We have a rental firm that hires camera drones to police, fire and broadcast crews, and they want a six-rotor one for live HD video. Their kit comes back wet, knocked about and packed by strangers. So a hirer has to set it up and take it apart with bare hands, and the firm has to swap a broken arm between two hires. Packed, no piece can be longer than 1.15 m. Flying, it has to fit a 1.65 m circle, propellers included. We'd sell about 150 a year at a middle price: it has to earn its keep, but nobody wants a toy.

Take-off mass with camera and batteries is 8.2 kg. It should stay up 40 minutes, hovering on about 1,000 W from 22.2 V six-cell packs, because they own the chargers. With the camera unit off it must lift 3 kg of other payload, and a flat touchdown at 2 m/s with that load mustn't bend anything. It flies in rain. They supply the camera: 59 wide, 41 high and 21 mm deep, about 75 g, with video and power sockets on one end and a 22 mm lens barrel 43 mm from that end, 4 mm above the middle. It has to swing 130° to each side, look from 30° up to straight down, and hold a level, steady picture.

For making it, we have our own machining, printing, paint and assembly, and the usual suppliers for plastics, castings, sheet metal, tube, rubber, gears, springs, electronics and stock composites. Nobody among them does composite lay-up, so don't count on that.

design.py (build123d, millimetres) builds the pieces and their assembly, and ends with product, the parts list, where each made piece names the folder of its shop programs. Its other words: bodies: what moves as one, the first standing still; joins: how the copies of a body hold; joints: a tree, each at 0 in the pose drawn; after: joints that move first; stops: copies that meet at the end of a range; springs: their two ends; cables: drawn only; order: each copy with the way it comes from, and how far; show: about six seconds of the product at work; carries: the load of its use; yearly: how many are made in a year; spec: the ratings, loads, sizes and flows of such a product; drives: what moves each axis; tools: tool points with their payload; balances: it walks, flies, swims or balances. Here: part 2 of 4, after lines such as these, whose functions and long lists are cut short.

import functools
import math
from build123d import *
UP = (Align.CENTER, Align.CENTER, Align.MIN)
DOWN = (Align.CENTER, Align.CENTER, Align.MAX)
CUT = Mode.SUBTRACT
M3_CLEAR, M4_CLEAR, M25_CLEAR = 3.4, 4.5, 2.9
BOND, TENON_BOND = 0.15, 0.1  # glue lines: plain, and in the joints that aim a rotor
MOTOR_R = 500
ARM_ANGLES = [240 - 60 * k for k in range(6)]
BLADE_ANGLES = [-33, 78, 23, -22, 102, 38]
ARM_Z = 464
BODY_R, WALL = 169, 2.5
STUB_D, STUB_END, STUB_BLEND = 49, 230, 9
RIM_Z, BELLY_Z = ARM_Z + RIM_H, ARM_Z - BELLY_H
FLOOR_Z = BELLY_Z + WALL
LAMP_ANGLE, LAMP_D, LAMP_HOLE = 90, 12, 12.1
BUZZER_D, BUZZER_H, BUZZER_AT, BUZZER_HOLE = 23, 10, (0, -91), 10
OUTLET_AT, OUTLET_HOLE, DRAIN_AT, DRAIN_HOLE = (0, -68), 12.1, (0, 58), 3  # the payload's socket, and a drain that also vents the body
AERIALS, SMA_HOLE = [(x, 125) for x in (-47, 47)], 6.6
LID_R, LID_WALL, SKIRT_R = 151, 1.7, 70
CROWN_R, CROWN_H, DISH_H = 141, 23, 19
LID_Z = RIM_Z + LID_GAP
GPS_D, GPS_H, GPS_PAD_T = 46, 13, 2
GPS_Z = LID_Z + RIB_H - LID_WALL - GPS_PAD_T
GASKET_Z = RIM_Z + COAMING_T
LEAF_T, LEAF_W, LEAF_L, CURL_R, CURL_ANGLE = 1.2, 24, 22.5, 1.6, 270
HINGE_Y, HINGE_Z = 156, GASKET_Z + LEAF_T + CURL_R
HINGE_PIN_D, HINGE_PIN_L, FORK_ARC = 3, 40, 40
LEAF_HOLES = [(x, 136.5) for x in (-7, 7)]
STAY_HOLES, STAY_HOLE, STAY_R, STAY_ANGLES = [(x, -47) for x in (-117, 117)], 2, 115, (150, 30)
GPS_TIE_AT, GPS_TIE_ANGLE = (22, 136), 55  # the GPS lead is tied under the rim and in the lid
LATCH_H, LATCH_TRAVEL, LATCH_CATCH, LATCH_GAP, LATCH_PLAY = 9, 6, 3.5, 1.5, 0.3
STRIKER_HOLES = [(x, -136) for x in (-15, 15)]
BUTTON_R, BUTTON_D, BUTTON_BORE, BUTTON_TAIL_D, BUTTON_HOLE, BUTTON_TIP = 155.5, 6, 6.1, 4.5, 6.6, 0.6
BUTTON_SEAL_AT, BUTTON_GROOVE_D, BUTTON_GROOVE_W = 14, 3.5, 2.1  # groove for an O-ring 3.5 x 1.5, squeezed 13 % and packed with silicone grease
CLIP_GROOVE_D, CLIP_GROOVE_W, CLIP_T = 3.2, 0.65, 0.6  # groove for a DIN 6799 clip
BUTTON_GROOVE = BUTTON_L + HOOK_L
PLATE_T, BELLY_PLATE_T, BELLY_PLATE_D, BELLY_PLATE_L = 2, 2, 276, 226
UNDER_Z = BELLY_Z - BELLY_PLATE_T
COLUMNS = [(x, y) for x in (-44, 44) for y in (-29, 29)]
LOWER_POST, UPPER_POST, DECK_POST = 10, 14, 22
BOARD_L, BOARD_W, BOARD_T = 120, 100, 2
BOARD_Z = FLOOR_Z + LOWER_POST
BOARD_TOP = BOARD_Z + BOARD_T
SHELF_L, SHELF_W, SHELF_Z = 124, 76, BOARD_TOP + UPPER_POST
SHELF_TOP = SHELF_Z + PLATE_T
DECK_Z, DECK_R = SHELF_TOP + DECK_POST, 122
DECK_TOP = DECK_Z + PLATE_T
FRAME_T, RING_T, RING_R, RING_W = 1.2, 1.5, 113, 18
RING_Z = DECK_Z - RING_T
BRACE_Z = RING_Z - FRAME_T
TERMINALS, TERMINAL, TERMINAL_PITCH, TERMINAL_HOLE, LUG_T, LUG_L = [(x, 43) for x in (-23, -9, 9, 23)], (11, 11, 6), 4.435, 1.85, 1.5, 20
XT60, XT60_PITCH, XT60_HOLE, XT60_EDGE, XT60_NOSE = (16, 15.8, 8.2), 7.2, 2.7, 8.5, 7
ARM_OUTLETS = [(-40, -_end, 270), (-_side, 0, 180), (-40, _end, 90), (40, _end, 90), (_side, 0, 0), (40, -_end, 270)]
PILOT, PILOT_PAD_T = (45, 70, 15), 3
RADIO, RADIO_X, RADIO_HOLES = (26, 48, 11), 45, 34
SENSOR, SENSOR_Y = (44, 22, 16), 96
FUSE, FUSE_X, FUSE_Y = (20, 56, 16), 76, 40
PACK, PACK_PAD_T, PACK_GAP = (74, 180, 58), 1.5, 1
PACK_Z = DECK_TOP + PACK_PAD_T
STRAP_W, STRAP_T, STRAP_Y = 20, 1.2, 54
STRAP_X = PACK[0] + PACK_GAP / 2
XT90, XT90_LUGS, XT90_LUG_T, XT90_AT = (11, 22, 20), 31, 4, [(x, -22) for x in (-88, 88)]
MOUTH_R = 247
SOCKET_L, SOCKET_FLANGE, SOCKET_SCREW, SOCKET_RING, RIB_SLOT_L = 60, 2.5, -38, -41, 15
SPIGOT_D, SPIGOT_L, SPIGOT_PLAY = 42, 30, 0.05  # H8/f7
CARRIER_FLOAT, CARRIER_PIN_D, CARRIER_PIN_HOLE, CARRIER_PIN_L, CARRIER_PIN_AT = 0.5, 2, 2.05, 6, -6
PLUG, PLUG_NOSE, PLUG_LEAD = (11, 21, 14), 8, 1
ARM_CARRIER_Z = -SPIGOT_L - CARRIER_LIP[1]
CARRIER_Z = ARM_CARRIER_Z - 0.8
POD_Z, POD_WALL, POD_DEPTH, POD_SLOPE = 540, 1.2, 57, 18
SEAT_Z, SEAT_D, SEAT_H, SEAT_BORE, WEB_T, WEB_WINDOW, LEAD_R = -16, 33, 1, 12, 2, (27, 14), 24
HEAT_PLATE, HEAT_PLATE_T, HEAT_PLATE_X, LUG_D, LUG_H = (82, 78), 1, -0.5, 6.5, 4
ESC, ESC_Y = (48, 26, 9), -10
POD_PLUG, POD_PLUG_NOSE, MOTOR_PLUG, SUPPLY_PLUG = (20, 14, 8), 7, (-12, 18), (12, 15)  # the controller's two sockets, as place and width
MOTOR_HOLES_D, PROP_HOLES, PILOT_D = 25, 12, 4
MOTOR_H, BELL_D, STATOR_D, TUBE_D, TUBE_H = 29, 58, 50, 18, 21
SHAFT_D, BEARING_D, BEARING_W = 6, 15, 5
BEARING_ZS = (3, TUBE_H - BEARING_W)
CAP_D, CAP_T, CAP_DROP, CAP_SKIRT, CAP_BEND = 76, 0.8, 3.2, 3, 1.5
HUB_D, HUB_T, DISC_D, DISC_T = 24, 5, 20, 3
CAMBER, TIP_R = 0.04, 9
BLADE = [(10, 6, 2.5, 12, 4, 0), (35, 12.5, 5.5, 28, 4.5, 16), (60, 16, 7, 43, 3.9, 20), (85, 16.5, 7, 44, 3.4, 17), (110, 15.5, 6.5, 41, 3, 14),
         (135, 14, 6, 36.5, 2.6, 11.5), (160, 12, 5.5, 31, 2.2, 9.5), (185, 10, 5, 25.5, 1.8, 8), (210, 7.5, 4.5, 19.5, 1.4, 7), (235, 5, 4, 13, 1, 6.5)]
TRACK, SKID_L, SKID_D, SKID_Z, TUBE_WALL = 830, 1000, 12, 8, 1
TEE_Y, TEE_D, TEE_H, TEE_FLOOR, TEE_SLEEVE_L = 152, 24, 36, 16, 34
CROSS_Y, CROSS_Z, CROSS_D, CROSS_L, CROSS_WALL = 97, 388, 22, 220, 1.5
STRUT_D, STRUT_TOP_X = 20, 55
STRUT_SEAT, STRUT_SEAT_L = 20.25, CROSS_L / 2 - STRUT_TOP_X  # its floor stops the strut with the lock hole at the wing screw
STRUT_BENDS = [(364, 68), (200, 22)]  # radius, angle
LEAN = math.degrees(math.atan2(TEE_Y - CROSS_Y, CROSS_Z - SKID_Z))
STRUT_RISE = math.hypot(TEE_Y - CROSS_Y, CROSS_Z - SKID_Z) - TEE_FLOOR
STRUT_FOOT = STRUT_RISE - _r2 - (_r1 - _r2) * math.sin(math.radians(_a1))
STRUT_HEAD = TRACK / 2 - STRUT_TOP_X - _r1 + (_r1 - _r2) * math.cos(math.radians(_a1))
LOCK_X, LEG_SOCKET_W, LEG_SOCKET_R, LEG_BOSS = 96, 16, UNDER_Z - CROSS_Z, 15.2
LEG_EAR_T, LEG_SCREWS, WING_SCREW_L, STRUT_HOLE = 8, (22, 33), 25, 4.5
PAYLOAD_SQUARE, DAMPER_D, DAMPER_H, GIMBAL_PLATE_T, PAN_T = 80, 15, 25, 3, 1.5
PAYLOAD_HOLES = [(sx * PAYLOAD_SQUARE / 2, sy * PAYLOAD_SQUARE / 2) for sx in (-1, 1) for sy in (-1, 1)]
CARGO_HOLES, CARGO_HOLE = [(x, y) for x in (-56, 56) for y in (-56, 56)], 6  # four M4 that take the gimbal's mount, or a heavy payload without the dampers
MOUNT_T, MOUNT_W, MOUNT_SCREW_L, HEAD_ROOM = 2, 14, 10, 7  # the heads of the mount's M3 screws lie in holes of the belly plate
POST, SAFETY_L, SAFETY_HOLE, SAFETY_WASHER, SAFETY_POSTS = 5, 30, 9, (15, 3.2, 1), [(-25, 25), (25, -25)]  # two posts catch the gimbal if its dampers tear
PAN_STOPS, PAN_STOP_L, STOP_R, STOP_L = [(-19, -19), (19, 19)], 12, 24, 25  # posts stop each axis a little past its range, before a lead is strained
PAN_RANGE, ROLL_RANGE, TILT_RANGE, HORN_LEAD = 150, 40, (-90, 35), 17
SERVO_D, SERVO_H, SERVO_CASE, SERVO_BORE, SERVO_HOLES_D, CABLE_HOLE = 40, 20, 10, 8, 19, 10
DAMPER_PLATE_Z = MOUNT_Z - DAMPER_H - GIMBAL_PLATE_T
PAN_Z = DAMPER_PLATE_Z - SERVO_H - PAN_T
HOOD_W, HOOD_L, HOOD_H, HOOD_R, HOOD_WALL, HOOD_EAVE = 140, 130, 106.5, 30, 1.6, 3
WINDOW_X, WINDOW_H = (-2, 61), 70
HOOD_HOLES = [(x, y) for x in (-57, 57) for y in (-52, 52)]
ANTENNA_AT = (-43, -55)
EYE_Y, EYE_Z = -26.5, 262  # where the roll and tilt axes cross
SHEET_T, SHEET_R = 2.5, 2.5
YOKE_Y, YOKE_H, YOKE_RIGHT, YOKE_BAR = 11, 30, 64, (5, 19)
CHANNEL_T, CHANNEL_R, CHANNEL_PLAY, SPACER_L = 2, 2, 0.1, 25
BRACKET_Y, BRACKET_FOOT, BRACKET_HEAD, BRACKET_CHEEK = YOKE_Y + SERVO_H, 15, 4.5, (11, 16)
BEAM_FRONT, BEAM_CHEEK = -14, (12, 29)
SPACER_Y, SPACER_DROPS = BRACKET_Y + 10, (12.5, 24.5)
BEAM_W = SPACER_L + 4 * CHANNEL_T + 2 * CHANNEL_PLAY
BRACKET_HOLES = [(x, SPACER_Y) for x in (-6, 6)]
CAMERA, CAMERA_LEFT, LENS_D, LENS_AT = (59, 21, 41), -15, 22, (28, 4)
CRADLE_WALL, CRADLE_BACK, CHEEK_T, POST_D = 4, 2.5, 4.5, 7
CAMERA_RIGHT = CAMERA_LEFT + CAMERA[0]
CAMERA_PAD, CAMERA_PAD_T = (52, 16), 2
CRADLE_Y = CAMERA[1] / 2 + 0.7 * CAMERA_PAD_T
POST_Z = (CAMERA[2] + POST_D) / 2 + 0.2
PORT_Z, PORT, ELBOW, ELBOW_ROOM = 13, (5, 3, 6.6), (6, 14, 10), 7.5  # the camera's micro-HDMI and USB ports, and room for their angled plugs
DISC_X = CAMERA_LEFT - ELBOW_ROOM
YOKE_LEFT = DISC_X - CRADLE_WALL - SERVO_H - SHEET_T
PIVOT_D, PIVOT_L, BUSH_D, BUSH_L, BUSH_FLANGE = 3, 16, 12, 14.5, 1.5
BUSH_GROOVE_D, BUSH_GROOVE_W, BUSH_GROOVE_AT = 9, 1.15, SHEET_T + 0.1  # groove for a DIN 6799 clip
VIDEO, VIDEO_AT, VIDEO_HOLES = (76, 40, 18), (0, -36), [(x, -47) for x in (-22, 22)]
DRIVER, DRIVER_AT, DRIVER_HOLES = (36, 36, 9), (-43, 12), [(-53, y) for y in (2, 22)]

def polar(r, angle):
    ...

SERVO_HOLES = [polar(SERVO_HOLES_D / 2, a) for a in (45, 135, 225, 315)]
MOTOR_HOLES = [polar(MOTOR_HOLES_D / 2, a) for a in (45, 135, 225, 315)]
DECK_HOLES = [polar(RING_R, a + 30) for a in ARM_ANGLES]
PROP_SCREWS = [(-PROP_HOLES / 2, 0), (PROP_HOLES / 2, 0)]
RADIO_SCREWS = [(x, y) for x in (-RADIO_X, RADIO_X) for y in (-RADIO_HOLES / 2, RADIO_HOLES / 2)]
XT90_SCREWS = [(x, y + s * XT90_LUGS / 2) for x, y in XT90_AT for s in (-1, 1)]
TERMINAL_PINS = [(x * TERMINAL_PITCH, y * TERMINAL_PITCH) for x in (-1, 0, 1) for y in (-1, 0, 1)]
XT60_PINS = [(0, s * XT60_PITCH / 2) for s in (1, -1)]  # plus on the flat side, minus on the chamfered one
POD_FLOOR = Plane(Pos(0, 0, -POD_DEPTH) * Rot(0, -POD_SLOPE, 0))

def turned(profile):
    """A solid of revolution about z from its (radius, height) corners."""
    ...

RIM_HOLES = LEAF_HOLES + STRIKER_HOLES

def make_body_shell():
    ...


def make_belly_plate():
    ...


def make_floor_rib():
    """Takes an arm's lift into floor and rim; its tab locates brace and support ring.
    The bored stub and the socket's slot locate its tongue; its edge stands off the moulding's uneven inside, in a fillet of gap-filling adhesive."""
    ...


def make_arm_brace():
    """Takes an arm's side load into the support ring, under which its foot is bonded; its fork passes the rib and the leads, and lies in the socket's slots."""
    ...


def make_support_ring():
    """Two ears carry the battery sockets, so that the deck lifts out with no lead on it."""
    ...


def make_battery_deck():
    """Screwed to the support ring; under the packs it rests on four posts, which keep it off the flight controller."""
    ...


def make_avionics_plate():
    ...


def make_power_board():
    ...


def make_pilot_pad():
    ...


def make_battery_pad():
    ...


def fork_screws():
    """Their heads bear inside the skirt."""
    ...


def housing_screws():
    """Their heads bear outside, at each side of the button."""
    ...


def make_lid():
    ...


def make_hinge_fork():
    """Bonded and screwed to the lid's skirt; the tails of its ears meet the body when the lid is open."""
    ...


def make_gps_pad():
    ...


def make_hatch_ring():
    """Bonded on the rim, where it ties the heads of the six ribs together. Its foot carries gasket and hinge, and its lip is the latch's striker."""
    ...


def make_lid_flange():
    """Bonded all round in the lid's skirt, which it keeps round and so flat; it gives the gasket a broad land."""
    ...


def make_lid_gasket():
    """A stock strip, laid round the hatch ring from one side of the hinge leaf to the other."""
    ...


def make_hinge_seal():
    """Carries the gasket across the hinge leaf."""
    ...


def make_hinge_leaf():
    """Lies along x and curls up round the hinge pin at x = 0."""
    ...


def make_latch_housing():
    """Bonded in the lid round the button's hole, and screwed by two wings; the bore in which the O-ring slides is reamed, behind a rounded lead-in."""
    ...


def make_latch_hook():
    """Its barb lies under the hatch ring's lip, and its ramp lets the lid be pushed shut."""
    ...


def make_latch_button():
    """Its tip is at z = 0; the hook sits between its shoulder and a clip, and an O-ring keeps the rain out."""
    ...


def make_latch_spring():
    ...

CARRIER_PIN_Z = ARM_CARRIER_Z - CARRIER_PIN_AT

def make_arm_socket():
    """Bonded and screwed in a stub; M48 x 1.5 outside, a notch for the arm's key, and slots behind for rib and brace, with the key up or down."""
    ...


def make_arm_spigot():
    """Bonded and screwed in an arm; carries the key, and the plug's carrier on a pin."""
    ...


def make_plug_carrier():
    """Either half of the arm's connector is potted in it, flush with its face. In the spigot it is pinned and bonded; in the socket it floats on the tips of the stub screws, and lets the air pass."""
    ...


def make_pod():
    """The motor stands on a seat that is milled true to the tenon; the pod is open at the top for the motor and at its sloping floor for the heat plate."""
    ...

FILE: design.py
@functools.cache
def make_propeller_ccw():
    with BuildPart() as blade:
        for r, ahead, above, chord, thick, angle in BLADE:
            with BuildSketch(Plane.YZ.offset(r)):
                with BuildLine(Location((ahead, above, 0), (0, 0, angle))):
                    camber = min(CAMBER * chord, (r - BLADE[0][0]) / 20)
                    for side in (1, -1):
                        Bezier((0, 0), (0, side * 0.6 * thick), (-0.45 * chord, 2.2 * camber + side * 0.7 * thick), (-chord, 0))
                make_face()
        loft()
        reach, ahead, _, chord, *_ = BLADE[-1]
        with BuildSketch():
            with Locations((reach - TIP_R - 0.1, ahead - chord / 2)):
                Rectangle(2 * TIP_R, 4 * TIP_R, align=(Align.MIN, Align.CENTER))
                Circle(TIP_R, mode=CUT)
        extrude(amount=2 * HUB_T, both=True, mode=CUT)
    with BuildPart() as propeller:
        Cylinder(HUB_D / 2, HUB_T, align=UP)
        with PolarLocations(0, 2):
            add(blade.part)
        Cylinder(PILOT_D / 2 + 0.02, HUB_T, align=UP, mode=CUT)
        with Locations(*PROP_SCREWS):
            Cylinder(3.1 / 2, HUB_T, align=UP, mode=CUT)
    return propeller.part


def make_propeller_cw():
    other = make_propeller_ccw()
    with BuildPart() as propeller:
        add(other)
        mirror(about=Plane.XZ, mode=Mode.REPLACE)
    return propeller.part


# ---------------------------------------------------------------- rotor motor


def make_motor_base():
    with BuildPart() as base:
        with BuildSketch():
            Circle(TUBE_D / 2 + 2)
            for angle in (45, 135):
                SlotCenterToCenter(MOTOR_HOLES_D, 7, rotation=angle)
            with Locations(*MOTOR_HOLES):
                Circle(3 / 2, mode=CUT)
        extrude(amount=6)
        Cylinder(TUBE_D / 2, TUBE_H, align=UP)
        Cylinder(BEARING_D / 2 - 1, TUBE_H, align=UP, mode=CUT)
        Cylinder(BEARING_D / 2, BEARING_ZS[0] + BEARING_W, align=UP, mode=CUT)
        with Locations((0, 0, TUBE_H)):
            Cylinder(BEARING_D / 2, BEARING_W, align=DOWN, mode=CUT)
    return base.part


def make_motor_stator():
    """24 wound teeth on a stack 8 high."""
    with BuildPart() as stator:
        with BuildSketch(Plane.XY.offset(11)):
            Circle(15.5)
            with PolarLocations(STATOR_D / 2 - 1.1, 24):
                Rectangle(2, 5)
            Circle(TUBE_D / 2, mode=CUT)
        extrude(amount=8)
        with Locations((0, 0, 15)), PolarLocations(19.1, 24):
            Box(8, 3.6, 12)
    return stator.part


def make_motor_bell():
    """A spoked bell with 28 magnets in its ring, and the shaft."""
    rim = BELL_D / 2
    roof = turned([(0, 23), (11, 23), (11, 26), (rim - 1.5, 22), (rim - 1.5, 9), (rim, 9), (rim, 23), (11, MOTOR_H), (0, MOTOR_H)])
    shaft = turned([(0, 1), (SHAFT_D / 2, 1), (SHAFT_D / 2, 2.3), (2.5, 2.3), (2.5, 3), (SHAFT_D / 2, 3), (SHAFT_D / 2, TUBE_H), (4.2, TUBE_H), (4.2, 24), (PILOT_D / 2, 24), (PILOT_D / 2, MOTOR_H + 6), (0, MOTOR_H + 6)])
    with BuildPart() as bell:
        add(roof)
        with Locations((0, 0, 22)), PolarLocations(19.5, 6):
            Cylinder(7, 10, align=UP, mode=CUT)
        with Locations((0, 0, 15)), PolarLocations(rim - 2.5, 28):
            Box(2.2, 4.6, 9)
        add(shaft)
        with Locations(*[(x, y, 23) for x, y in PROP_SCREWS]):
            Cylinder(3 / 2, 6, align=UP, mode=CUT)
    return bell.part


# ---------------------------------------------------------------- legs


def make_leg_socket():
    """Holds a cross tube under the belly; the wing screw goes through its boss."""
    reach = LEG_SCREWS[-1] + 6
    with BuildPart() as socket:
        with BuildSketch() as outline:
            Circle(LEG_SOCKET_R)
            Rectangle(2 * LEG_SOCKET_R, LEG_SOCKET_R, align=(Align.CENTER, Align.MIN))
            with Locations((0, LEG_SOCKET_R)):
                Rectangle(reach, LEG_EAR_T, align=Align.MAX)
                Rectangle(LEG_BOSS, LEG_SOCKET_R + 4.5, align=(Align.MIN, Align.MAX))
            fillet(outline.vertices().sort_by_distance((-LEG_SOCKET_R, LEG_SOCKET_R - LEG_EAR_T, 0))[0], 3.2)
            fillet(outline.vertices().filter_by(lambda v: v.Y < -1 and abs(math.hypot(v.X, v.Y) - LEG_SOCKET_R) < 0.01), 3.2)
            Circle(CROSS_D / 2 + 0.05, mode=CUT)
        extrude(amount=LEG_SOCKET_W / 2, both=True)
        with Locations(*[(-d, LEG_SOCKET_R) for d in LEG_SCREWS]):
            Cylinder(4 / 2, LEG_EAR_T, rotation=(90, 0, 0), align=UP, mode=CUT)
        Cylinder(4 / 2, LEG_BOSS, rotation=(0, 90, 0), align=UP, mode=CUT)
    return socket.part


def make_cross_tube():
    with BuildPart() as cross:
        Cylinder(CROSS_D / 2, CROSS_L, rotation=(0, 90, 0))
        Cylinder(CROSS_D / 2 - CROSS_WALL, CROSS_L, rotation=(0, 90, 0), mode=CUT)
        with PolarLocations(CROSS_L / 2, 2):
            Cylinder(STRUT_SEAT / 2, STRUT_SEAT_L, rotation=(0, 90, 0), align=DOWN, mode=CUT)
        with Locations((-LOCK_X, 0), (LOCK_X, 0)):
            Cylinder(M4_CLEAR / 2, CROSS_D, rotation=(-90, 0, 0), align=UP, mode=CUT)
    return cross.part


def make_strut():
    """Rises from its tee and arches toward -x into the cross tube; the wing screw enters level at its +y side, which bending hardly strains."""
    with BuildPart() as strut:
        with BuildLine(Plane.XZ):
            last = Line((0, 0), (0, STRUT_FOOT))
            for radius, angle in STRUT_BENDS:
                last = JernArc(last @ 1, last % 1, radius, angle)
            Line(last @ 1, last @ 1 + (-STRUT_HEAD, 0))
        with BuildSketch():
            Circle(STRUT_D / 2)
            Circle(STRUT_D / 2 - TUBE_WALL, mode=CUT)
        sweep()
        with Locations((LOCK_X - TRACK / 2, 0, STRUT_RISE)):
            Cylinder(STRUT_HOLE / 2, STRUT_D, rotation=(-90 - LEAN, 0, 0), align=UP, mode=CUT)
    return strut.part


def make_mirrored_strut():
    other = make_strut()
    with BuildPart() as strut:
        add(other)
        mirror(about=Plane.XZ, mode=Mode.REPLACE)
    return strut.part


def make_skid_tee():
    with BuildPart() as tee:
        with Locations(Rot(LEAN, 0, 0) * Pos(0, 0, TEE_FLOOR - 3)):
            Cone(SKID_Z - 2, TEE_D / 2, TEE_FLOOR - 3, align=DOWN)
            Cylinder(TEE_D / 2, TEE_H - TEE_FLOOR + 3, align=UP)
        Cylinder(SKID_Z, TEE_SLEEVE_L, rotation=(90, 0, 0))
        with Locations(Rot(LEAN, 0, 0) * Pos(0, 0, TEE_FLOOR)):
            Cylinder(STRUT_D / 2 + BOND, TEE_H, align=UP, mode=CUT)
        Cylinder(SKID_D / 2 + BOND, TEE_SLEEVE_L, rotation=(90, 0, 0), mode=CUT)
        chamfer(tee.faces().filter_by(Axis.Y).edges(), 0.4)
    return tee.part


def make_skid():
    with BuildPart() as skid:
        Cylinder(SKID_D / 2, SKID_L, rotation=(90, 0, 0))
        Cylinder(SKID_D / 2 - TUBE_WALL, SKID_L, rotation=(90, 0, 0), mode=CUT)
    return skid.part


# ---------------------------------------------------------------- gimbal


def make_gimbal_mount():
    """Carries dampers and catch posts under the belly, and comes off by hand with the gimbal; its arms pass between the belly screws."""
    with BuildPart() as mount:
        with BuildSketch() as outline:
            for angle in (45, 135):
                SlotCenterToCenter(2 * math.hypot(*CARGO_HOLES[0]), MOUNT_W, rotation=angle)
            fillet(outline.vertices().sort_by_distance((0, 0, 0))[:4], 22)
            with Locations(*PAYLOAD_HOLES, *SAFETY_POSTS):
                Circle(M3_CLEAR / 2, mode=CUT)
            with Locations(*CARGO_HOLES):
                Circle(M4_CLEAR / 2, mode=CUT)
        extrude(amount=MOUNT_T)
    return mount.part


def make_damper_plate():
    with BuildPart() as plate:
        with BuildSketch() as outline:
            for angle in (45, 135):
                SlotCenterToCenter(PAYLOAD_SQUARE * math.sqrt(2), DAMPER_D + 3, rotation=angle)
            fillet(outline.vertices().sort_by_distance((0, 0, 0))[:4], 22)
            Circle(CABLE_HOLE / 2, mode=CUT)
            with Locations(*PAYLOAD_HOLES, *SERVO_HOLES, PAN_STOPS[0]):
                Circle(M3_CLEAR / 2, mode=CUT)
            with Locations(*SAFETY_POSTS):
                Circle(SAFETY_HOLE / 2, mode=CUT)
        extrude(amount=GIMBAL_PLATE_T)
    return plate.part


def make_pan_plate():
    """The hood's roof; the hood, the transmitter and the driver hang from it, and it spreads the transmitter's heat into the rotors' wash."""
    with BuildPart() as plate:
        with BuildSketch():
            RectangleRounded(HOOD_W + 2 * HOOD_EAVE, HOOD_L + 2 * HOOD_EAVE, HOOD_R + HOOD_EAVE)
            Circle(CABLE_HOLE / 2, mode=CUT)
            with Locations(*SERVO_HOLES, *HOOD_HOLES, *BRACKET_HOLES, *VIDEO_HOLES, *DRIVER_HOLES, PAN_STOPS[1]):
                Circle(M3_CLEAR / 2, mode=CUT)
        extrude(amount=PAN_T)
    return plate.part


def make_hood():
    """A rain skirt, open below, with a window for the camera and a shelf for the antenna in its left lobe."""
    left, right = WINDOW_X
    sill, lintel = -HOOD_H, WINDOW_H - HOOD_H
    with BuildPart() as hood:
        with BuildSketch():
            RectangleRounded(HOOD_W, HOOD_L, HOOD_R)
            RectangleRounded(HOOD_W - 2 * HOOD_WALL, HOOD_L - 2 * HOOD_WALL, HOOD_R - HOOD_WALL, mode=CUT)
        extrude(amount=-HOOD_H)
        with BuildSketch(Plane.XY.offset(sill)):
            RectangleRounded(HOOD_W - HOOD_WALL, HOOD_L - HOOD_WALL, HOOD_R - HOOD_WALL / 2)
            with Locations((ANTENNA_AT[0] + 9, ANTENNA_AT[1] + 7.5)):
                Rectangle(HOOD_W, HOOD_L, align=Align.MAX, mode=Mode.INTERSECT)
        extrude(amount=2)
        with Locations((*ANTENNA_AT, sill)):
            Cylinder(SMA_HOLE / 2, 2, align=UP, mode=CUT)
        with BuildSketch(Plane.XZ.offset(HOOD_L / 2 - HOOD_R + 5)) as window:
            Polygon((left - 34, sill - 1), (HOOD_W, sill - 1), (HOOD_W, sill + 9), (right, sill + 9), (right, lintel), (left, lintel), (left, sill - 1 + 1e-3), align=None)
            fillet(window.vertices().sort_by_distance((left, sill, 0))[0], 30)
            fillet(window.vertices().group_by(Axis.Y)[-1], 16)
        extrude(amount=HOOD_R, mode=CUT)
        with Locations(*HOOD_HOLES):
            Cylinder(4.8, 9, align=DOWN)
            Cylinder(4 / 2, 7.5, align=DOWN, mode=CUT)
    return hood.part


def bend_section(way, thick=SHEET_T, radius=SHEET_R):
    """A right-angle bend in the sheet, from flat at the origin up toward way."""
    with BuildSketch() as section:
        with Locations((0, thick + radius)):
            Circle(thick + radius)
            Circle(radius, mode=CUT)
            Rectangle(9, 9, align=(Align.MIN if way > 0 else Align.MAX, Align.MAX), mode=Mode.INTERSECT)
    return section.sketch


BEND_OUT, CHANNEL_OUT = SHEET_T + SHEET_R, CHANNEL_T + CHANNEL_R


def servo_face():
    with BuildSketch() as holes:
        Circle(SERVO_BORE / 2)
        with Locations(*SERVO_HOLES):
            Circle(M3_CLEAR / 2)
    return holes.sketch


def channel(web, cheek):
    """A web along x, with a cheek bent up at each side; the cheek is drawn from the end of its bend."""
    box, bend = web.bounding_box(), bend_section(1, CHANNEL_T, CHANNEL_R)
    with BuildPart() as part:
        with BuildSketch(Plane((box.min.X, box.max.Y, 0), (0, 1, 0), (1, 0, 0))):
            add(bend)
        extrude(amount=box.size.X)
        with BuildSketch(Plane((0, box.max.Y + CHANNEL_OUT, CHANNEL_OUT), (1, 0, 0), (0, -1, 0))):
            add(cheek)
        extrude(amount=CHANNEL_T)
        mirror(about=Plane.XZ)
        extrude(web, CHANNEL_T, dir=(0, 0, 1))
    return part.part


def bracket_faces():
    """The web, about the roll axis, and a cheek."""
    roof, (slim, deep) = PAN_Z - EYE_Z, [h - CHANNEL_OUT for h in BRACKET_CHEEK]
    head = roof - BRACKET_HEAD
    with BuildSketch() as web:
        with Locations((-BRACKET_FOOT, 0)):
            Rectangle(BRACKET_FOOT + head, SPACER_L - 2 * CHANNEL_R, align=(Align.MIN, Align.CENTER))
        Circle(CABLE_HOLE / 2, mode=CUT)
        with Locations((STOP_R, 0)):
            Circle(M3_CLEAR / 2, mode=CUT)
    with BuildSketch() as cheek:
        Polygon((-BRACKET_FOOT, 0), (head, 0), (head, deep), (roof - BEAM_CHEEK[1], deep), (BRACKET_FOOT, slim), (-BRACKET_FOOT, slim), align=None)
        fillet(cheek.vertices().filter_by(lambda v: v.Y > 1), 3)
        with Locations(*[(roof - drop, SPACER_Y - BRACKET_Y - CHANNEL_OUT) for drop in SPACER_DROPS]):
            Circle(M3_CLEAR / 2, mode=CUT)
    return web.sketch, cheek.sketch


def make_roll_bracket():
    """The motor's four holes lie close to the bends, and are drilled afterwards."""
    bent = channel(*bracket_faces())
    with BuildPart() as bracket:
        add(bent)
        with Locations(*SERVO_HOLES):
            Cylinder(M3_CLEAR / 2, CHANNEL_T, align=UP, mode=CUT)
    return bracket.part


def beam_faces():
    """The web, about the pan axis, and a cheek."""
    rear, (slim, deep) = BRACKET_Y + BRACKET_CHEEK[1], [h - CHANNEL_OUT for h in BEAM_CHEEK]
    with BuildSketch() as web:
        with Locations((BEAM_FRONT, 0)):
            Rectangle(rear - BEAM_FRONT, BEAM_W - 2 * CHANNEL_OUT, align=(Align.MIN, Align.CENTER))
        Circle(CABLE_HOLE / 2, mode=CUT)
        with Locations(*SERVO_HOLES, *[(y, x) for x, y in BRACKET_HOLES]):
            Circle(M3_CLEAR / 2, mode=CUT)
    with BuildSketch() as cheek:
        Polygon((BEAM_FRONT, 0), (rear, 0), (rear, deep), (BRACKET_Y, deep), (0, slim), (BEAM_FRONT, slim), align=None)
        fillet(cheek.vertices().filter_by(lambda v: v.Y > 1), 3)
        with Locations(*[(SPACER_Y, drop - CHANNEL_OUT) for drop in SPACER_DROPS]):
            Circle(M3_CLEAR / 2, mode=CUT)
    return web.sketch, cheek.sketch


def make_roof_beam():
    """Clamped with the roof on the pan motor's rotor; it carries the roll bracket, so that the roof doesn't."""
    return channel(*beam_faces())


YOKE_REACH = YOKE_Y - EYE_Y - BEND_OUT


def yoke_faces():
    """The back, about the roll axis, and both arms, each from the end of its bend."""
    holes, (low, high), half = servo_face(), YOKE_BAR, YOKE_H / 2
    left, right = YOKE_LEFT + BEND_OUT, YOKE_RIGHT - BEND_OUT
    with BuildSketch() as back:
        Polygon((left, -half), (half, -half), (36, low), (right, low), (right, high), (28, high), (half, half), (left, half), align=None)
        fillet(back.vertices().filter_by(lambda v: left + 1 < v.X < right - 1), 8)
        add(holes, mode=CUT)
        Circle(CABLE_HOLE / 2, mode=CUT)
    with BuildSketch() as motor_arm:
        Rectangle(YOKE_REACH, YOKE_H, align=(Align.MAX, Align.CENTER))
        with Locations((-YOKE_REACH, 0)):
            Circle(half)
            add(holes, mode=CUT)
        with Locations((STOP_R - YOKE_REACH, 0)):
            Circle(M3_CLEAR / 2, mode=CUT)
    with BuildSketch() as pivot_arm:
        Polygon((0, low), (12, low), (YOKE_REACH - 7, -6), (YOKE_REACH + 5, 7), (15, high), (0, high), align=None)
        with Locations((YOKE_REACH, 0)):
            Circle(BUSH_D / 2 + 3.5)
            Circle(BUSH_D / 2, mode=CUT)
    return back.sketch, motor_arm.sketch, pivot_arm.sketch


def make_yoke():
    back, motor_arm, pivot_arm = yoke_faces()
    bends = [(bend_section(-1), YOKE_LEFT + BEND_OUT, YOKE_H / 2, YOKE_H), (bend_section(1), YOKE_RIGHT - BEND_OUT, YOKE_BAR[1], YOKE_BAR[1] - YOKE_BAR[0])]
    with BuildPart() as yoke:
        extrude(back, SHEET_T, dir=(0, 0, 1))
        for bend, x, y, width in bends:
            with BuildSketch(Plane((x, y, 0), (1, 0, 0), (0, -1, 0))):
                add(bend)
            extrude(amount=width)
        with BuildSketch(Plane((YOKE_LEFT, 0, BEND_OUT), (0, 0, -1), (1, 0, 0))):
            add(motor_arm)
        extrude(amount=SHEET_T)
        with BuildSketch(Plane((YOKE_RIGHT, 0, BEND_OUT), (0, 0, 1), (-1, 0, 0))):
            add(pivot_arm)
        extrude(amount=SHEET_T)
    return yoke.part


BUSH_OUTSIDE = [(3, BUSH_L), (BUSH_D / 2 - 0.03, 7), (BUSH_D / 2 - 0.03, 0), (BUSH_D / 2 + 1.5, 0), (BUSH_D / 2 + 1.5, -BUSH_FLANGE)]
BUSH_BORE = PIVOT_D + 0.1


def make_pivot_bush():
    blank = turned(BUSH_OUTSIDE + [(BUSH_BORE / 2, -BUSH_FLANGE), (BUSH_BORE / 2, BUSH_L)])
    with BuildPart() as bush:
        add(blank)
        with BuildSketch(Plane.XY.offset(BUSH_GROOVE_AT)):
            Circle(BUSH_D)
            Circle(BUSH_GROOVE_D / 2, mode=CUT)
        extrude(amount=BUSH_GROOVE_W, mode=CUT)
    return bush.part


def make_camera_cradle():
    """About the tilt axis: a disc on the motor with two horns for the stop, a back plate, two posts for the lens clamp and a cheek for the pivot pin."""
    back, front, cheek = CRADLE_Y, CAMERA[1] / 2, CAMERA_RIGHT + 0.3
    with BuildPart() as cradle:
        with BuildSketch(Plane.YZ.offset(DISC_X)):
            Circle(17.5)
            for angle in (TILT_RANGE[0] - HORN_LEAD, TILT_RANGE[1] + HORN_LEAD):
                SlotCenterPoint(polar(18, angle), polar(STOP_R + 0.5, angle), POST)
        extrude(amount=-CRADLE_WALL)
        with BuildSketch(Plane.XZ.offset(-back)):
            with Locations((DISC_X, 0)):
                Rectangle(cheek - DISC_X, 18, align=(Align.MIN, Align.CENTER))
            with Locations((LENS_AT[0], 0)):
                SlotCenterToCenter(2 * POST_Z, POST_D + 3, rotation=90)
        extrude(amount=-CRADLE_BACK)
        with BuildSketch(Plane.YZ.offset(cheek)):
            Circle(4)
            Rectangle(back + CRADLE_BACK, 8, align=(Align.MIN, Align.CENTER))
            Circle(PIVOT_D / 2 + 0.05, mode=CUT)
        extrude(amount=CHEEK_T)
        with Locations(*[Plane.XZ.offset(-back) * Pos(LENS_AT[0], s * POST_Z) for s in (-1, 1)]):
            Cylinder(POST_D / 2, back + front, align=UP)
        with Locations(*[Plane.XZ.offset(front) * Pos(LENS_AT[0], s * POST_Z) for s in (-1, 1)]):
            Cylinder(3.5 / 2, 8, align=DOWN, mode=CUT)
        with Locations(Plane.YZ.offset(DISC_X)):
            Cylinder(SERVO_BORE / 2, CRADLE_WALL, align=DOWN, mode=CUT)
            with Locations(*SERVO_HOLES):
                Cylinder(M3_CLEAR / 2, CRADLE_WALL, align=DOWN, mode=CUT)
                Cylinder(3.2, 2, align=DOWN, mode=CUT)
    return cradle.part


def make_camera_pad():
    """Presses the camera against the lens clamp, which is screwed solid on its posts."""
    with BuildPart() as pad:
        with BuildSketch():
            RectangleRounded(*CAMERA_PAD, 3)
        extrude(amount=CAMERA_PAD_T)
    return pad.part


def make_lens_clamp():
    with BuildPart() as clamp:
        with BuildSketch() as outline:
            with Locations((0, LENS_AT[1])):
                Circle(LENS_D / 2 + 4.5)
            SlotCenterToCenter(2 * POST_Z, POST_D, rotation=90)
            fillet(outline.vertices().filter_by(lambda v: abs(math.hypot(v.X, v.Y - LENS_AT[1]) - LENS_D / 2 - 4.5) < 0.01 and abs(v.X) < POST_D), 3)
            with Locations((0, LENS_AT[1])):
                Circle(LENS_D / 2 + 0.2, mode=CUT)
            with Locations((0, -POST_Z), (0, POST_Z)):
                Circle(M25_CLEAR / 2, mode=CUT)
        extrude(amount=PLATE_T)
    return clamp.part


# ---------------------------------------------------------------- bought units


def unit(size, corner=3, tapped=(), depth=6):
    """A bought box that stands on z = 0, with M3 holes in its underside."""
    with BuildPart() as box:
        with BuildSketch():
            RectangleRounded(size[0], size[1], corner)
        extrude(amount=size[2])
        chamfer(box.faces().sort_by(Axis.Z)[-1].edges(), 0.8)
        if tapped:
            with Locations(*tapped):
                Cylinder(3 / 2, depth, align=UP, mode=CUT)
    return box.part


RADIO_TAPS = [(0, s * RADIO_HOLES / 2) for s in (-1, 1)]
VIDEO_TAPS = [(x - VIDEO_AT[0], VIDEO_AT[1] - y) for x, y in VIDEO_HOLES]
DRIVER_TAPS = [(x - DRIVER_AT[0], DRIVER_AT[1] - y) for x, y in DRIVER_HOLES]
XT90_TAPS = [(0, s * XT90_LUGS / 2) for s in (-1, 1)]


def make_gps():
    with BuildPart() as gps:
        Cylinder(GPS_D / 2, GPS_H, align=DOWN)
        fillet(gps.edges().filter_by(GeomType.CIRCLE), 2)
    return gps.part


def make_battery_socket():
    with BuildPart() as socket:
        with BuildSketch():
            SlotCenterToCenter(XT90_LUGS, 8, rotation=90)
            with Locations(*XT90_TAPS):
                Circle(3 / 2, mode=CUT)
        extrude(amount=XT90_LUG_T)
        with BuildSketch(Plane.XY.offset(-5)):
            RectangleRounded(XT90[0], XT90[1], 2)
        extrude(amount=XT90[2])
        with Locations((0, 0, XT90[2] - 5)):
            Box(XT90[0] - 2.4, XT90[1] - 3, 10, align=DOWN, mode=CUT)
    return socket.part


def make_battery_plug():
    with BuildPart() as plug:
        with BuildSketch():
            RectangleRounded(XT90[0], XT90[1], 2)
        extrude(amount=14)
        Box(XT90[0] - 2.36, XT90[1] - 2.96, 9.5, align=DOWN)
    return plug.part

def make_arm_outlet():
    """XT60PW-F, about the middle of its pins on the board's top; its nose points along x, over the board's edge."""
    with BuildPart() as outlet:
        with Locations((XT60_EDGE, 0)):
            Box(XT60_EDGE + 2.3, XT60[1], XT60[2], align=(Align.MAX, Align.CENTER, Align.MIN))
        with BuildSketch(Plane.YZ.offset(XT60_EDGE)) as nose:
            with Locations((0, XT60[2] / 2)):
                Rectangle(XT60[1] - 2.2, XT60[2] - 2.2)
            chamfer(nose.vertices().group_by(Axis.X)[0], 1.8)
        extrude(amount=XT60_NOSE)
        with Locations(*XT60_PINS):
            Cylinder(2.5 / 2, BOARD_T + 1, align=DOWN)
    return outlet.part


def make_arm_plug():
    """XT60, keyed by the chamfered side of its shroud, which is minus."""
    with BuildPart() as plug:
        Box(*XT60, align=(Align.MIN, Align.CENTER, Align.MIN))
        with BuildSketch(Plane.YZ) as shroud:
            with Locations((0, XT60[2] / 2)):
                Rectangle(XT60[1] - 2.24, XT60[2] - 2.24)
            chamfer(shroud.vertices().group_by(Axis.X)[0], 1.8)
        extrude(amount=XT60_NOSE + 0.5, mode=CUT)
    return plug.part


def pod_plug_section(width, grip=0):
    with BuildSketch() as section:
        Rectangle(width + grip, POD_PLUG[2] - 2 + grip)
        chamfer(section.vertices().group_by(Axis.X)[0], 1.8)
    return section.sketch


def make_speed_controller():
    """Potted, with keyed sockets for the motor and for supply and signal in its side."""
    box, sockets = unit(ESC), [(x, pod_plug_section(width)) for x, width in (MOTOR_PLUG, SUPPLY_PLUG)]
    with BuildPart() as controller:
        add(box)
        for x, section in sockets:
            with BuildSketch(Plane.XZ.offset(-ESC[1] / 2)), Locations((x, ESC[2] / 2)):
                add(section)
            extrude(amount=POD_PLUG_NOSE + 0.5, mode=CUT)
    return controller.part


def make_pod_plug(width):
    """Its nose points along -y."""
    section = pod_plug_section(width, 0.04)
    with BuildPart() as plug:
        Box(*POD_PLUG, align=(Align.CENTER, Align.MIN, Align.CENTER))
        with BuildSketch(Plane.XZ):
            add(section)
        extrude(amount=POD_PLUG_NOSE)
    return plug.part


def make_terminal():
    with BuildPart() as terminal:
        Box(*TERMINAL, align=UP)
        with Locations((0, 0, TERMINAL[2])):
            Cylinder(5 / 2, TERMINAL[2] - 0.5, align=DOWN, mode=CUT)
        with Locations(*TERMINAL_PINS):
            Cylinder(1.6 / 2, BOARD_T + 0.5, align=DOWN)
    return terminal.part


def make_lug():
    with BuildPart() as lug:
        with BuildSketch():
            Circle(5)
            Rectangle(7, LUG_L / 2, align=(Align.CENTER, Align.MIN))
            Circle(5.3 / 2, mode=CUT)
        extrude(amount=LUG_T)
        with Locations((0, LUG_L, 3.5)):
            Cylinder(3.6, LUG_L / 2 + 2, rotation=(90, 0, 0), align=UP)
    return lug.part


def make_payload_socket():
    """Its flange bears under z = 0; M12 x 1."""
    return turned([(4.5, -1.5), (7.5, -1.5), (7.5, 0), (6, 0), (6, 12), (0, 12), (0, 6.5), (4.5, 6.5)])


def make_payload_plug():
    with BuildPart() as plug:
        Cylinder(6, 18, align=DOWN)
        fillet(plug.edges().sort_by(Axis.Z)[0], 2)
        Cylinder(4.52, 7.5, align=UP)
        with Locations((0, 0, -12)):
            Cylinder(4.5, 20, rotation=(-90, 0, 0), align=UP)
    return plug.part


def make_cargo_nut():
    return turned([(2, 1), (6, 1), (6, 0), (CARGO_HOLE / 2 - BOND, 0), (CARGO_HOLE / 2 - BOND, 0.3 - WALL - BELLY_PLATE_T), (2, 0.3 - WALL - BELLY_PLATE_T)])


def make_strap():
    height = PACK_Z + PACK[2] - DECK_Z
    with BuildPart() as strap:
        with BuildSketch(Plane.XZ):
            with Locations((0, height / 2)):
                RectangleRounded(2 * (STRAP_X + STRAP_T), height + 2 * STRAP_T, 0.5 + STRAP_T)
                RectangleRounded(2 * STRAP_X, height, 0.5, mode=CUT)
        extrude(amount=STRAP_W / 2, both=True)
    return strap.part


def make_body_connector():
    """The live half: shrouded sockets in a keyed nose, whose lead-in is wider than the carrier's float."""
    with BuildPart() as half:
        Box(*PLUG, align=DOWN)
        with BuildSketch():
            Trapezoid(PLUG[1] - 3, PLUG[0] - 3, 75, rotation=90)
        extrude(amount=PLUG_NOSE)
        chamfer(half.faces().sort_by(Axis.Z)[-1].edges(), PLUG_LEAD)
        with Locations((0, -5), (0, 5)):
            Cylinder(1.8, PLUG_NOSE, align=UP, mode=CUT)
    return half.part


def make_arm_connector():
    with BuildPart() as half:
        Box(*PLUG, align=UP)
        with BuildSketch():
            Trapezoid(PLUG[1] - 2.6, PLUG[0] - 2.7, 75, rotation=90)
            with Locations((0, -5), (0, 5)):
                Circle(1.8, mode=CUT)
        extrude(amount=PLUG_NOSE, mode=CUT)
    return half.part


def make_servo_stator():
    """The case of a gimbal motor, with its encoder; it mounts on z = 0."""
    with BuildPart() as case:
        Cylinder(SERVO_D / 2, SERVO_CASE - 0.5, align=UP)
        chamfer(case.edges().sort_by(Axis.Z)[0], 1.5)
        Cylinder(SERVO_BORE / 2 + 2, SERVO_CASE + 6, align=UP)
        Cylinder(SERVO_BORE / 2, SERVO_H, align=UP, mode=CUT)
        with Locations(*SERVO_HOLES):
            Cylinder(3 / 2, 7, align=UP, mode=CUT)
    return case.part


def make_servo_rotor():
    with BuildPart() as rotor:
        with Locations((0, 0, SERVO_H)):
            Cylinder(SERVO_D / 2, SERVO_H - SERVO_CASE, align=DOWN)
            chamfer(rotor.edges().sort_by(Axis.Z)[-1], 1.5)
            with Locations(*SERVO_HOLES):
                Cylinder(3 / 2, 7, align=DOWN, mode=CUT)
        Cylinder(SERVO_BORE / 2 + 2.03, SERVO_CASE + 6.03, align=UP, mode=CUT)
        Cylinder(SERVO_BORE / 2, SERVO_H, align=UP, mode=CUT)
    return rotor.part


def make_camera():
    with BuildPart() as camera:
        with Locations((CAMERA_LEFT, 0)):
            Box(*CAMERA, align=(Align.MIN, Align.CENTER, Align.CENTER))
        fillet(camera.edges().filter_by(Axis.Y), 3)
        with Locations(Plane.XZ.offset(CAMERA[1] / 2)):
            with Locations((CAMERA_LEFT + 13, 7)):
                Box(15, 18, 1, mode=CUT)
            with Locations((CAMERA_LEFT + 13, -11)):
                Cylinder(5.5, 0.8, align=UP)
        with Locations((CAMERA_LEFT, 0, -PORT_Z), (CAMERA_LEFT, 0, PORT_Z)):
            Box(*PORT, align=(Align.MIN, Align.CENTER, Align.CENTER), mode=CUT)
    return camera.part


def make_elbow():
    """A low angled plug on the camera's side; its lead leaves to the rear."""
    with BuildPart() as plug:
        with Locations((0, 2, 0)):
            Box(*ELBOW, align=(Align.MAX, Align.CENTER, Align.CENTER))
        fillet(plug.edges().filter_by(Axis.X), 2)
        Box(PORT[0] - 0.5, PORT[1] + 0.04, PORT[2] + 0.04, align=(Align.MIN, Align.CENTER, Align.CENTER))
    return plug.part


def make_lens():
    with BuildPart() as lens:
        Cylinder(LENS_D / 2, 7, align=UP)
        chamfer(lens.edges().sort_by(Axis.Z)[-1], 1)
        with Locations((0, 0, 7)):
            Cone(7, 4, 1.2, align=UP)
    return lens.part


def make_antenna():
    """A sleeve dipole on an SMA plug, with a thin whip that trails forward."""
    knee, tip = Vector(-10, 0, -160), Vector(56, -80, -238)
    with BuildPart() as antenna:
        with BuildLine():
            sleeve = Line((0, 0, -10), knee)
        with BuildSketch(Plane(sleeve @ 0, z_dir=sleeve % 0)):
            Circle(2)
        sweep()
        with BuildLine():
            whip = Spline(sleeve @ 0.98, tip, tangents=[sleeve % 1, (0.66, -0.66, -0.36)], tangent_scalars=[0.6, 1.3])
        with BuildSketch(Plane(whip @ 0, z_dir=whip % 0)):
            Circle(0.9)
        sweep()
        Cylinder(4.2, 12, align=DOWN)
        Cylinder(6.35 / 2, 5.5, align=DOWN, mode=CUT)
    return antenna.part


def make_aerial(d, length):
    """A rubber-clad dipole on an SMA plug."""
    with BuildPart() as aerial:
        Cone(0.35 * d, d / 2, length, align=DOWN)
        fillet(aerial.edges().sort_by(Axis.Z)[0], 2)
        Cylinder(6.35 / 2, 5.5, align=DOWN, mode=CUT)
    return aerial.part


def make_antenna_jack():
    """SMA bulkhead jack, 1/4-36."""
    with BuildPart() as jack:
        with BuildSketch():
            RegularPolygon(4, 6, major_radius=False)
        extrude(amount=2)
        Cylinder(2, 8, align=UP)
        Cylinder(6.35 / 2, 9, align=DOWN)
    return jack.part


def make_damper():
    with BuildPart() as damper:
        with BuildSketch(Plane.XZ):
            with BuildLine():
                waist = ThreePointArc((DAMPER_D / 2, -2), (DAMPER_D / 2 - 2, -DAMPER_H / 2), (DAMPER_D / 2, 2 - DAMPER_H))
                Polyline(waist @ 1, (DAMPER_D / 2, -DAMPER_H), (1.5, -DAMPER_H), (1.5, 7 - DAMPER_H), (0, 7 - DAMPER_H), (0, -7), (1.5, -7), (1.5, 0), (DAMPER_D / 2, 0), waist @ 0)
            make_face()
        revolve(axis=Axis.Z)
    return damper.part


def make_skid_plug():
    bore = SKID_D / 2 - TUBE_WALL
    barbs = [corner for z in (-10, -7, -4) for corner in ((bore - 0.5, z), (bore + 0.3, z + 3))]
    return turned([(0, -10), *barbs, (bore - 0.1, -1), (bore - 0.1, 0), (SKID_D / 2, 0), (SKID_D / 2, 1), (SKID_D / 2 - 1.5, 2.5), (0, 2.5)])


def make_cable_bush(grip):
    """Lines a hole at a hollow shaft, where the leads twist; its flange bears under z = 0."""
    bore, fit = SERVO_BORE / 2, CABLE_HOLE / 2 - 0.05
    return turned([(bore, grip), (fit, grip), (fit, 0), (6.3, 0), (6.3, -1), (bore + 0.6, -1), (bore, -0.4)])


def make_tie_mount():
    with BuildPart() as mount:
        Box(19, 19, 1.5, align=UP)
        Box(9, 9, 5, align=UP)
        with Locations((0, 0, 1.5)):
            Box(4, 9, 2.2, align=UP, mode=CUT)
    return mount.part


def make_lamp():
    """Its case lies under z = 0, and its domed barrel looks through the wall."""
    with BuildPart() as lamp:
        Cylinder(LAMP_D / 2, 6, align=UP)
        fillet(lamp.edges().sort_by(Axis.Z)[-1], 2.5)
        Cylinder(LAMP_D / 2 + 2, 8, align=DOWN)
    return lamp.part


def make_buzzer():
    """Bonded all round over a hole in the floor, through which it sounds."""
    with BuildPart() as buzzer:
        Cylinder(BUZZER_D / 2, BUZZER_H, align=UP)
        Cylinder(BUZZER_HOLE / 4, 2, align=UP, mode=CUT)
    return buzzer.part


# ---------------------------------------------------------------- fasteners


@functools.cache
def make_screw(d, length):
    """ISO 7380 button head."""
    r, h = {2.5: (2.35, 1.4), 3: (2.85, 1.65), 4: (3.8, 2.2), 5: (4.75, 2.75)}[d]
    with BuildPart() as screw:
        with BuildSketch(Plane.XZ):
            with BuildLine():
                dome = RadiusArc((0.45 * r, h), (r, 0.15 * h), 1.2 * r)
                Polyline(dome @ 1, (r, 0), (d / 2, 0), (d / 2, 0.12 * d - length), (0.38 * d, -length), (0, -length), (0, h), dome @ 0)
            make_face()
        revolve(axis=Axis.Z)
        with BuildSketch(Plane.XY.offset(h)):
            RegularPolygon(0.32 * d, 6, major_radius=False)
        extrude(amount=-0.6 * h, mode=CUT)
    return screw.part


def make_tapping_screw():
    return turned([(0, -9.5), (0.3, -9.5), (1.45, -7.2), (1.45, 0), (2.75, 0), (2.75, 1.4), (1.8, 2.4), (0, 2.4)])


def make_wing_screw(length):
    shank = turned([(0, -length), (1.5, -length), (2, 0.5 - length), (2, 0), (4, 0), (3.2, 4.6), (0, 4.6)])
    with BuildPart() as screw:
        with BuildSketch(Plane.XZ) as wing:
            Polygon((2, 0.5), (7, 3), (11, 10.4), (4.5, 10.4), (2, 4), align=None)
            fillet(wing.vertices().group_by(Axis.Y)[-1], 1.8)
            mirror(about=Plane.YZ)
        extrude(amount=0.8, both=True)
        add(shank)
    return screw.part


def hexagon(across, height, bore=0):
    with BuildPart() as part:
        with BuildSketch():
            RegularPolygon(across / 2, 6, major_radius=False)
            if bore:
                Circle(bore / 2, mode=CUT)
        extrude(amount=height)
    return part.part


def make_hex_screw(length):
    head = hexagon(5.5, 2)
    with BuildPart() as screw:
        add(head)
        Cylinder(3 / 2, length, align=DOWN)
    return screw.part


def make_lock_nut():
    flats = hexagon(5.5, 2.4)
    with BuildPart() as nut:
        add(flats)
        Cylinder(2.5, 4, align=UP)
        Cylinder(3 / 2, 4, align=UP, mode=CUT)
    return nut.part


def make_standoff(length, stud):
    flats = hexagon(5.5, length)
    with BuildPart() as post:
        add(flats)
        Cylinder(3 / 2, stud, align=DOWN)
        with Locations((0, 0, length)):
            Cylinder(3 / 2, 7, align=DOWN, mode=CUT)
    return post.part


def make_post(length):
    """A round spacer, tapped at both ends."""
    with BuildPart() as post:
        Cylinder(POST / 2, length, align=UP)
        Cylinder(3 / 2, min(8, length / 2), align=UP, mode=CUT)
        with Locations((0, 0, length)):
            Cylinder(3 / 2, min(8, length / 2), align=DOWN, mode=CUT)
    return post.part


def make_press_nut():
    return turned([(1.5, -0.9), (2.1, -0.9), (2.1, 0), (3.15, 0), (3.15, 1.5), (1.5, 1.5)])


def make_insert(d):
    return turned([(d / 2, 0), (d / 2, -4), (d / 2 + 0.5, -4), (d / 2 + 0.5, 0)])


def make_dowel(d, length):
    return turned([(0, 0), (0.4 * d, 0), (d / 2, 0.1 * d), (d / 2, length - 0.1 * d), (0.4 * d, length), (0, length)])


def make_clip(groove, outside, thickness):
    with BuildPart() as clip:
        with BuildSketch():
            Circle(outside / 2)
            Circle(groove / 2, mode=CUT)
            Rectangle(outside, 0.85 * groove, align=(Align.MIN, Align.CENTER), mode=CUT)
        extrude(amount=thickness)
    return clip.part


def make_o_ring(bore):
    with BuildPart() as ring:
        Torus((bore + 1.5) / 2, 1.5 / 2)
    return ring.part


# ---------------------------------------------------------------- places

FLIP = Rot(180, 0, 0)
ARMS = [Pos(0, 0, ARM_Z) * Rot(0, 0, a) for a in ARM_ANGLES]
# The key points up on anticlockwise arms and down on clockwise ones, so that an arm in a wrong socket would hang upside down
# Plug and wiring turn with the key: plus lies at +y of every coupling, so that such an arm takes no harm
COUPLINGS = [arm * Plane((MOUTH_R, 0, 0), (0, 0, (-1) ** k), (1, 0, 0)).location for k, arm in enumerate(ARMS)]
PODS = [arm * Pos(MOTOR_R, 0, POD_Z - ARM_Z) for arm in ARMS]
POD_FLOORS = [pod * POD_FLOOR.location for pod in PODS]
MOTORS = [pod * Pos(0, 0, SEAT_Z) for pod in PODS]
ROTORS = [motor * Rot(0, 0, blade - a) for motor, blade, a in zip(MOTORS, BLADE_ANGLES, ARM_ANGLES)]
HUB_Z = MOTOR_H + CAP_T
HALVES = [Rot(0, 0, 0), Rot(0, 0, 180)]
# Struts and tees: rear right, front right, front left, rear left
FEET = [half * Pos(TRACK / 2, s * TEE_Y, SKID_Z) for half in HALVES for s in (1, -1)]
STRUTS = [foot * Rot((-1) ** k * LEAN, 0, 0) * Pos(0, 0, TEE_FLOOR) for k, foot in enumerate(FEET)]
LEG_SOCKETS = [half * Plane((x, CROSS_Y, CROSS_Z), (0, 1, 0), (1, 0, 0)).location for half in HALVES for x in (LOCK_X, -LOCK_X)]
LAMP = Pos(*polar(BODY_R - WALL - 0.5, LAMP_ANGLE), ARM_Z) * Rot(0, 0, LAMP_ANGLE)
BUTTON = Pos(0, -BUTTON_R, LID_Z + LATCH_H) * Rot(-90, 0, 0)
_dish = (CROWN_H - DISH_H) / (CROWN_R - 0.7 * LID_WALL) ** 2
LID_MOUNT = Pos(STAY_R, 0, LID_Z + DISH_H - LID_WALL - BOND + _dish * STAY_R**2) * Rot(0, -math.degrees(2 * _dish * STAY_R), 0) * FLIP
STAY_MOUNTS = [Rot(0, 0, a) * LID_MOUNT for a in STAY_ANGLES]
GPS_TIES = [Pos(*GPS_TIE_AT, RIM_Z - WALL) * FLIP, Rot(0, 0, GPS_TIE_ANGLE) * LID_MOUNT]
ESC_PLACE = Pos(0, ESC_Y, HEAT_PLATE_T)
POD_PLUGS = [ESC_PLACE * Pos(x, ESC[1] / 2, ESC[2] / 2) for x, _ in (MOTOR_PLUG, SUPPLY_PLUG)]
SPACERS = [Pos(0, SPACER_Y, PAN_Z - drop) * Rot(0, 90, 0) for drop in SPACER_DROPS]
EYE = Pos(0, EYE_Y, EYE_Z)
# Gimbal motors, from the foot of the case: pan, roll, tilt
SERVOS = [Pos(0, 0, DAMPER_PLATE_Z) * FLIP, Pos(0, BRACKET_Y, EYE_Z) * Rot(90, 0, 0), EYE * Pos(YOKE_LEFT + SHEET_T, 0, 0) * Rot(0, 90, 0)]
LENS = EYE * Plane.XZ.offset(CAMERA[1] / 2).location * Pos(LENS_AT[0], 0)
JACK = Pos(*ANTENNA_AT, PAN_Z - HOOD_H + 2)
OUTLETS = [Pos(x, y, BOARD_TOP) * Rot(0, 0, a) for x, y, a in ARM_OUTLETS]
XT90_Z, LUG_Z = RING_Z - XT90_LUG_T, BOARD_TOP + TERMINAL[2]
# Stop posts from their feet, and the plates that they are screwed through: pan fixed and moving, roll, tilt
STOPS = [Pos(*PAN_STOPS[0], DAMPER_PLATE_Z) * FLIP, Pos(*PAN_STOPS[1], PAN_Z + PAN_T), SERVOS[1] * Pos(0, STOP_R, 0), SERVOS[2] * Pos(0, STOP_R, 0)]
STOP_GRIPS = (GIMBAL_PLATE_T, PAN_T, CHANNEL_T, SHEET_T)


def at(points, z, turn=Rot(0, 0, 0)):
    return [Pos(x, y, z) * turn for x, y in points]


def radial(r, z):
    """Two screws, top and bottom, in a tube along z."""
    return [Rot(0, 0, a) * Pos(r, 0, z) * Rot(0, 90, 0) for a in (0, 180)]


def copies(piece, places, *within):
    """The piece at each place, or at each of the further places within each."""
    for more in within:
        places = [outer * inner for outer in places for inner in more]
    return [place * piece for place in places]


if __name__ == "__main__":
    pod, stator, rotor = make_pod(), make_servo_stator(), make_servo_rotor()
    assembly = Compound(children=[
        Pos(0, 0, ARM_Z) * make_body_shell(),  # Body shell-1
        Pos(0, 0, UNDER_Z) * make_belly_plate(),  # Belly plate-1
        Pos(*OUTLET_AT, UNDER_Z) * make_payload_socket(),  # Payload socket-1
        Pos(*OUTLET_AT, FLOOR_Z) * hexagon(14, 2.5, 12),  # Payload nut-1
        Pos(*OUTLET_AT, UNDER_Z - 1.5) * make_payload_plug(),  # Payload plug-1
        *copies(make_cargo_nut(), at(CARGO_HOLES, FLOOR_Z)),  # Cargo nut
        *copies(make_antenna_jack(), at(AERIALS, FLOOR_Z)),  # Radio jack
        *copies(hexagon(8, 2, 6.35), at(AERIALS, BELLY_Z - 2)),  # Radio nut
        Pos(*AERIALS[0], BELLY_Z - 2) * make_aerial(9, 84),  # Control antenna-1
        Pos(*AERIALS[1], BELLY_Z - 2) * make_aerial(10, 105),  # Telemetry antenna-1
        *copies(make_floor_rib(), [Pos(0, 0, ARM_Z) * Rot(0, 0, a) * Rot(90, 0, 0) * Pos(0, 0, -FRAME_T / 2) for a in ARM_ANGLES]),  # Floor rib
        *copies(make_arm_brace(), ARMS, [Pos(0, 0, BRACE_Z - ARM_Z)]),  # Arm brace
        Pos(0, 0, RING_Z) * make_support_ring(),  # Support ring-1
        *copies(make_press_nut(), at(DECK_HOLES, RING_Z, FLIP)),  # Press nut
        Pos(0, 0, DECK_Z) * make_battery_deck(),  # Battery deck-1
        *copies(make_screw(3, 6), at(DECK_HOLES, DECK_TOP)),  # Deck screw
        *copies(hexagon(5.5, LOWER_POST, 3), at(COLUMNS, FLOOR_Z)),  # Lower standoff
        *copies(make_screw(3, 8), at(COLUMNS, UNDER_Z, FLIP)),  # Belly screw
        Pos(0, 0, BOARD_Z) * make_power_board(),  # Power board-1
        *copies(make_arm_outlet(), OUTLETS),  # Arm outlet
        *copies(make_arm_plug(), OUTLETS, [Pos(XT60_EDGE, 0, 0)]),  # Arm plug
        *copies(make_terminal(), at(TERMINALS, BOARD_TOP)),  # Main terminal
        *copies(make_lug(), at(TERMINALS, LUG_Z)),  # Main lug
        *copies(make_screw(5, 6), at(TERMINALS, LUG_Z + LUG_T)),  # Terminal screw
        *copies(make_standoff(UPPER_POST, 5), at(COLUMNS, BOARD_TOP)),  # Upper standoff
        Pos(0, 0, SHELF_Z) * make_avionics_plate(),  # Avionics plate-1
        *copies(make_standoff(DECK_POST, 8), at(COLUMNS, SHELF_TOP)),  # Deck post
        Pos(0, 0, SHELF_TOP) * make_pilot_pad(),  # Pilot pad-1
        Pos(0, 0, SHELF_TOP + PILOT_PAD_T) * unit(PILOT),  # Flight controller-1
        Pos(-RADIO_X, 0, SHELF_TOP) * unit(RADIO, 2, RADIO_TAPS),  # Control receiver-1
        Pos(RADIO_X, 0, SHELF_TOP) * unit(RADIO, 2, RADIO_TAPS),  # Telemetry radio-1
        *copies(make_screw(3, 6), at(RADIO_SCREWS, SHELF_Z, FLIP)),  # Radio screw
        Pos(0, SENSOR_Y, FLOOR_Z) * unit(SENSOR),  # Power module-1
        *copies(unit(FUSE), at([(-FUSE_X, FUSE_Y), (FUSE_X, FUSE_Y)], FLOOR_Z)),  # Pack fuse
        *copies(make_battery_socket(), at(XT90_AT, XT90_Z)),  # Battery socket
        *copies(make_screw(3, 6), at(XT90_SCREWS, DECK_Z)),  # Socket screw
        *copies(make_battery_plug(), at(XT90_AT, XT90_Z + XT90[2] - 5)),  # Battery plug
        *copies(make_battery_pad(), at([(0, -STRAP_Y), (0, STRAP_Y)], DECK_TOP)),  # Battery pad
        *copies(unit(PACK, 4), at([(s * (PACK[0] + PACK_GAP) / 2, 0) for s in (-1, 1)], PACK_Z)),  # Battery
        *copies(make_strap(), at([(0, -STRAP_Y), (0, STRAP_Y)], DECK_Z)),  # Battery strap
        LAMP * Rot(0, 90, 0) * make_lamp(),  # Status lamp-1
        Pos(*BUZZER_AT, FLOOR_Z) * make_buzzer(),  # Buzzer-1

        Pos(0, 0, LID_Z) * make_lid(),  # Lid-1
        Pos(0, 0, LID_Z) * make_lid_flange(),  # Lid flange-1
        Pos(0, 0, RIM_Z) * make_hatch_ring(),  # Hatch ring-1
        Pos(0, 0, GASKET_Z) * make_lid_gasket(),  # Lid gasket-1
        Pos(0, 0, GASKET_Z + LEAF_T) * make_hinge_seal(),  # Hinge seal-1
        Pos(0, 0, GPS_Z) * make_gps_pad(),  # GPS pad-1
        Pos(0, 0, GPS_Z) * make_gps(),  # GPS receiver-1
        Pos(0, 0, LID_Z) * make_hinge_fork(),  # Hinge fork-1
        *copies(make_tapping_screw(), [Pos(0, 0, LID_Z)], fork_screws()),  # Fork screw
        Pos(0, HINGE_Y, GASKET_Z) * Rot(0, 0, 90) * make_hinge_leaf(),  # Hinge leaf-1
        Pos(-HINGE_PIN_L / 2, HINGE_Y, HINGE_Z) * Rot(0, 90, 0) * make_dowel(HINGE_PIN_D, HINGE_PIN_L),  # Hinge pin-1
        *copies(make_screw(3, 10), at(LEAF_HOLES, GASKET_Z + LEAF_T)),  # Hinge screw
        *copies(make_screw(3, 10), at(STRIKER_HOLES, GASKET_Z)),  # Striker screw
        *copies(make_lock_nut(), at(RIM_HOLES, RIM_Z - WALL, FLIP)),  # Rim nut
        *copies(make_tie_mount(), STAY_MOUNTS),  # Stay mount
        *copies(make_tie_mount(), GPS_TIES),  # Tie mount
        Pos(0, 0, LID_Z) * make_latch_housing(),  # Latch housing-1
        *copies(make_tapping_screw(), [Pos(0, 0, LID_Z)], housing_screws()),  # Housing screw
        Pos(0, 0, LID_Z) * make_latch_hook(),  # Latch hook-1
        BUTTON * make_latch_button(),  # Latch button-1
        BUTTON * Pos(0, 0, BUTTON_SEAL_AT) * make_o_ring(BUTTON_GROOVE_D),  # Button seal-1
        BUTTON * Pos(0, 0, BUTTON_GROOVE) * Rot(0, 0, -90) * make_clip(CLIP_GROOVE_D, 7, CLIP_T),  # Latch clip-1
        BUTTON * Pos(0, 0, BUTTON_GROOVE + CLIP_T) * make_latch_spring(),  # Latch spring-1

        *copies(make_arm_socket(), COUPLINGS),  # Arm socket
        *copies(make_screw(3, 8), COUPLINGS, radial(STUB_D / 2, SOCKET_SCREW)),  # Stub screw
        *copies(make_plug_carrier(), COUPLINGS, [Pos(0, 0, CARRIER_Z), Pos(0, 0, ARM_CARRIER_Z) * FLIP]),  # Plug carrier
        *copies(make_body_connector(), COUPLINGS, [Pos(0, 0, CARRIER_Z)]),  # Body connector
        *copies(make_arm_connector(), COUPLINGS, [Pos(0, 0, ARM_CARRIER_Z)]),  # Arm connector
        *copies(make_arm_spigot(), COUPLINGS),  # Arm spigot
        *copies(make_dowel(CARRIER_PIN_D, CARRIER_PIN_L), COUPLINGS, [Pos(0, SPIGOT_D / 2 - 0.5, CARRIER_PIN_Z) * Rot(90, 0, 0)]),  # Carrier pin
